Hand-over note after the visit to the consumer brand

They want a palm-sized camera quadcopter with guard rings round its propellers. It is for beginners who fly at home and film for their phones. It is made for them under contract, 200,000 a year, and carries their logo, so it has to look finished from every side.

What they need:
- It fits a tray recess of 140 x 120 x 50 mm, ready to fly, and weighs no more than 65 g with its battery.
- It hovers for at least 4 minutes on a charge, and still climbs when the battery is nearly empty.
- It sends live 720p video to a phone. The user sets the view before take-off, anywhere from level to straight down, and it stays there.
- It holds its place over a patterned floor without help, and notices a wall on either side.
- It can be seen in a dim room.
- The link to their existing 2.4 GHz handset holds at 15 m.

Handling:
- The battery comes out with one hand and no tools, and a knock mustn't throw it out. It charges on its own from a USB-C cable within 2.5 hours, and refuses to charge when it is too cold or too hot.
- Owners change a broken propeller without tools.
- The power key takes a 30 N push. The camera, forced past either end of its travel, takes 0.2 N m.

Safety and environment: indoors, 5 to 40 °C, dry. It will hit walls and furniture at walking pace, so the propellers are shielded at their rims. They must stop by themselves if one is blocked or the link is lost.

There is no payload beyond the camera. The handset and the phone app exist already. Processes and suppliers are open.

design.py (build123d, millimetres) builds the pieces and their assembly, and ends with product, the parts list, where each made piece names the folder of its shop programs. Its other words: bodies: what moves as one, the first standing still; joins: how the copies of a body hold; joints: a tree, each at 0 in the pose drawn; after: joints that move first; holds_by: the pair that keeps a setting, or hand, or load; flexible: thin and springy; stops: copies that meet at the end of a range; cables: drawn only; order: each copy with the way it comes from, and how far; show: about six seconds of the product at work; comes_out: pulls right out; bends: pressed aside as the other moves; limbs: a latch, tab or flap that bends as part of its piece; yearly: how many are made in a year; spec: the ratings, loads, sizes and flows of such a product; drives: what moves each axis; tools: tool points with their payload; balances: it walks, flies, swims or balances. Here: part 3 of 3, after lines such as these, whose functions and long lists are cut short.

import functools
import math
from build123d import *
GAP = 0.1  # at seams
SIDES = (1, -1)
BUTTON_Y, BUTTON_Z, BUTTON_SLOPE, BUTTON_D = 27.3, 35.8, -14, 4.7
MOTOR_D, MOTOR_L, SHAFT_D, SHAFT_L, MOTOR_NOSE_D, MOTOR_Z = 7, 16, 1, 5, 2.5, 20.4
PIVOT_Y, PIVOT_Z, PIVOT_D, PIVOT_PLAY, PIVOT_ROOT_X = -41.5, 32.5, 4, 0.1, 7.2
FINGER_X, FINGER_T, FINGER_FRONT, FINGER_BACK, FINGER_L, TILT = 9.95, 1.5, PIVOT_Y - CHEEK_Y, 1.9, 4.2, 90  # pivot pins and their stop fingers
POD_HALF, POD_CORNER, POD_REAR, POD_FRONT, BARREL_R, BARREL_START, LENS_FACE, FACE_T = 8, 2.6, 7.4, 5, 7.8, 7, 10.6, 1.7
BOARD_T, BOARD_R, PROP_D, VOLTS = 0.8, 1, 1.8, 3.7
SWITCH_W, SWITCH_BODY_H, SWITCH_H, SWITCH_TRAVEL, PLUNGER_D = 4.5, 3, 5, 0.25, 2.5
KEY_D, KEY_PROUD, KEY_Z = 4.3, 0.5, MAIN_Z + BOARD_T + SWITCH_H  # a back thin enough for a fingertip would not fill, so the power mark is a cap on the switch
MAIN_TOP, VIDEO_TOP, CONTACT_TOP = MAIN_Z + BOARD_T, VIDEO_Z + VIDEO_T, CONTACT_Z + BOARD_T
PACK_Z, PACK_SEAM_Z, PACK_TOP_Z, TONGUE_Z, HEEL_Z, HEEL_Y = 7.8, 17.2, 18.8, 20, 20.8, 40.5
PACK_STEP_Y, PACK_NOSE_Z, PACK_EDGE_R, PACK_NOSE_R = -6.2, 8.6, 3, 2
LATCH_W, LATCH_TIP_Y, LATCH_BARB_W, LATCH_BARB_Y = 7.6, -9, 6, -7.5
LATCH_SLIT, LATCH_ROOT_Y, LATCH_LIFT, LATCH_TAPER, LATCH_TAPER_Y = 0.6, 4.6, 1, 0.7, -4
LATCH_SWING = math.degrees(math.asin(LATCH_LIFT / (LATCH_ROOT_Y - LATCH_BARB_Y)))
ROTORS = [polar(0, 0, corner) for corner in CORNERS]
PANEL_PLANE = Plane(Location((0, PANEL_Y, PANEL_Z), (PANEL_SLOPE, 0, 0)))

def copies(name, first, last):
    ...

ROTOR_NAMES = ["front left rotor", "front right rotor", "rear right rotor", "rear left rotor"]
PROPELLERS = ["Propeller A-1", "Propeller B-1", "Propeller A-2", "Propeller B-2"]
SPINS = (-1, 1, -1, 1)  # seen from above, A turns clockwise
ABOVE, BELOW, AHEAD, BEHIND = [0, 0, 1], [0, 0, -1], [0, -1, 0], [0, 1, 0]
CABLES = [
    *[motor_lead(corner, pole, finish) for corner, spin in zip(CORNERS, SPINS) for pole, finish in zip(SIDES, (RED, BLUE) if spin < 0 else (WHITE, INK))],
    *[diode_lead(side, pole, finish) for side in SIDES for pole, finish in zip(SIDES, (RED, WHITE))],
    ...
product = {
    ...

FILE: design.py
    "joins": [
        *[[f"Motor can-{k}", "Lower frame-1", "press"] for k in range(1, 5)],
        *[[f"Motor cap-{k}", "Lower frame-1", "snap"] for k in range(1, 5)],
        *[[f"Motor cap-{k}", f"Motor can-{k}", "press"] for k in range(1, 5)],
        *[[propeller, f"Motor shaft-{k + 1}", "press"] for k, propeller in enumerate(PROPELLERS)],
        *[[name, "Lower frame-1", "glue"] for name in (*copies("Infrared diode", 1, 2), "Infrared receiver-1", *copies("Light strip", 1, 2))],
        *[[name, "Contact board-1", "solder"] for name in copies("Contact spring", 1, 3)],
        ["Power switch-1", "Main board-1", "solder"], ["Power key-1", "Power switch button-1", "press"], ["Sensor foam-1", "Main board-1", "glue"],
        ["Nose cover-1", "Upper shell-1", "snap"], ["Icon panel-1", "Upper shell-1", "glue"], ["Nose insert-1", "Nose cover-1", "glue"],
        ["Downward camera-1", "Nose tray-1", "glue"], ["Front camera-1", "Camera front-1", "glue"],
        ["Lens ring-1", "Camera front-1", "glue"], ["Lens window-1", "Camera front-1", "glue"],
        ["Cell-1", "Cell pad-1", "glue"],
        *[[name, "Charging board-1", "solder"] for name in copies("Pole", 1, 3)],
    ],
    "joints": [
        *[{"name": name, "type": "hinge", "on": "airframe", "moves": name, "at": [*at, MOTOR_Z], "axis": [0, 0, spin]} for name, at, spin in zip(ROTOR_NAMES, ROTORS, SPINS)],
        {"name": "camera tilt", "type": "hinge", "on": "airframe", "moves": "camera", "at": [0, PIVOT_Y, PIVOT_Z], "axis": [1, 0, 0], "range": [0, TILT], "holds_by": ["Friction ring-1", "Nose cover-1"]},
        # the pack is laid in the channel; over its last 7 mm the skids take its heel, and over the last 4 the sill takes its nose
        {"name": "battery", "type": "slide", "on": "airframe", "moves": "battery", "at": [0, 0, TONGUE_Z], "axis": BEHIND, "range": [0, 56], "comes_out": True,
         "after": {"thumb latch": LATCH_SWING}, "holds_by": ["Battery tub-1", "Lower frame-1"]},
        {"name": "power switch", "type": "slide", "on": "airframe", "moves": "switch button", "at": [0, BUTTON_Y, MAIN_TOP], "axis": BELOW, "range": [0, SWITCH_TRAVEL]},
    ],
    "limbs": [{"name": "thumb latch", "of": "Battery tub-1", "box": [[-LATCH_W / 2 - 0.2, LATCH_TIP_Y - 0.2, PACK_Z - 1], [LATCH_W / 2 + 0.2, LATCH_ROOT_Y, PACK_NOSE_Z + 1]],
               "at": [0, LATCH_ROOT_Y, PACK_Z + GAP], "axis": [-1, 0, 0], "range": [0, LATCH_SWING]}],
    "stops": [{"joint": "camera tilt", "at": 0, "between": ["Camera back-1", "Nose tray-1"]}, {"joint": "camera tilt", "at": TILT, "between": ["Camera back-1", "Nose cover-1"]},
              {"joint": "battery", "at": 0, "between": ["Battery tub-1", "Lower frame-1"]}],
    "bends": [[f"Contact spring-{k}", f"Pole-{k}"] for k in (1, 2, 3)],
    # With all four on a full cell, each turns its propeller at 38,000 rpm with 1.8 A and 1 mN m, and lifts about 22 g; it hovers at 30,000 rpm and 1.2 A. The winding's resistance is assumed.
    "drives": [{"joint": name, "by": [f"Motor can-{k + 1}", f"Motor shaft-{k + 1}"], "rated": 0.0009, "peak": 0.0028, "speed": 38000 * 6, "brake": False} for k, name in enumerate(ROTOR_NAMES)],
    "tools": [{"on": "Lens window-1", "at": [0, PIVOT_Y - LENS_FACE, PIVOT_Z], "payload_kg": 0}],
    "cables": CABLES,
    "order": [
        {"put": ["Lower frame-1"]},
        *[{"put": [f"Motor can-{k}", f"Motor shaft-{k}"], "from": ABOVE, "travel": 25} for k in range(1, 5)],
        {"put": copies("Motor cap", 1, 4), "from": ABOVE, "travel": 18},
        {"put": ["Infrared receiver-1"], "from": ABOVE, "travel": 25},
        *[{"put": [f"Infrared diode-{k + 1}"], "from": [side, 0, 0], "travel": 30} for k, side in enumerate(SIDES)],
        {"group": "contacts", "steps": [{"put": ["Contact board-1"]}, {"put": copies("Contact spring", 1, 3), "from": BELOW, "travel": 5}]},
        {"put": ["@contacts"], "from": ABOVE, "travel": 12},
        {"put": copies("Board screw", 1, 2), "from": ABOVE, "travel": 12},
        {"group": "controller", "steps": [{"put": ["Main board-1"]}, {"put": ["Power switch-1", "Power switch button-1"], "from": ABOVE, "travel": 8},
                                          {"put": ["Power key-1", "Sensor foam-1"], "from": ABOVE, "travel": 8}]},
        {"put": ["@controller"], "from": ABOVE, "travel": 12},
        {"put": copies("Board screw", 3, 5), "from": ABOVE, "travel": 12},
        {"put": copies("Light strip", 1, 2), "from": ABOVE, "travel": 12},
        {"group": "camera", "steps": [
            {"put": ["Camera front-1"]}, {"put": ["Lens window-1", "Lens ring-1"], "from": AHEAD, "travel": 5}, {"put": ["Front camera-1"], "from": BEHIND, "travel": 12},
            {"put": ["Camera back-1"], "from": BEHIND, "travel": 8}, {"put": copies("Case screw", 3, 4), "from": BEHIND, "travel": 12},
            *[{"put": [f"Friction ring-{k + 1}"], "from": [side, 0, 0], "travel": 6} for k, side in enumerate(SIDES)]]},
        {"group": "hood", "steps": [{"put": ["Nose cover-1"]}, {"put": ["Nose insert-1"], "from": BELOW, "travel": 20}]},
        {"group": "nose", "steps": [
            {"put": ["Nose tray-1"]}, {"put": ["Downward camera-1"], "from": ABOVE, "travel": 20}, {"put": ["Video board-1"], "from": ABOVE, "travel": 15},
            {"put": copies("Board screw", 6, 7), "from": ABOVE, "travel": 18}, {"put": ["@camera"], "from": ABOVE, "travel": 12},
            {"put": ["@hood"], "from": ABOVE, "travel": 20}, {"put": copies("Case screw", 1, 2), "from": BELOW, "travel": 25}]},
        {"group": "back", "steps": [{"put": ["Upper shell-1"]}, {"put": ["Icon panel-1"], "from": list(PANEL_PLANE.z_dir), "travel": 6}, {"put": ["@nose"], "from": AHEAD, "travel": 48}]},
        {"put": ["@back"], "from": ABOVE, "travel": 25},
        {"put": copies("Shell screw", 1, 15), "from": BELOW, "travel": 30},
        {"put": PROPELLERS, "from": ABOVE, "travel": 25},
        {"group": "cell", "steps": [{"put": ["Cell-1"]}, {"put": ["Cell pad-1"], "from": BELOW, "travel": 5}]},
        {"group": "charger", "steps": [{"put": ["Charging board-1"]}, {"put": ["Pole block-1", *copies("Pole", 1, 3)], "from": AHEAD, "travel": 6}]},
        {"group": "battery", "steps": [
            {"put": ["Battery tub-1"]}, {"put": ["@cell"], "from": ABOVE, "travel": 12}, {"put": ["@charger"], "from": ABOVE, "travel": 12},
            {"put": ["Battery lid-1"], "from": ABOVE, "travel": 8}, {"put": copies("Case screw", 5, 8), "from": ABOVE, "travel": 10}]},
        {"put": ["@battery"], "from": BEHIND, "travel": 66},
    ],
    "show": [
        {"move": {name: 360 for name in ROTOR_NAMES}, "seconds": 1.2, "steady": True},
        {"light": True, "move": {**{name: 1440 for name in ROTOR_NAMES}, "camera tilt": TILT}, "seconds": 2.4, "steady": True},
        {"move": {**{name: 2880 for name in ROTOR_NAMES}, "camera tilt": 0}, "seconds": 2.4, "steady": True},
    ],
    "spec": {"grams": 48, "size": [125, 105, 43], "volts": VOLTS,
             "loads": [{"on": "Power key-1", "newtons": 30, "way": BELOW, "at": [0, BUTTON_Y, BUTTON_Z + KEY_PROUD]}, {"joint": "camera tilt", "newton_metres": 0.2}]},
}
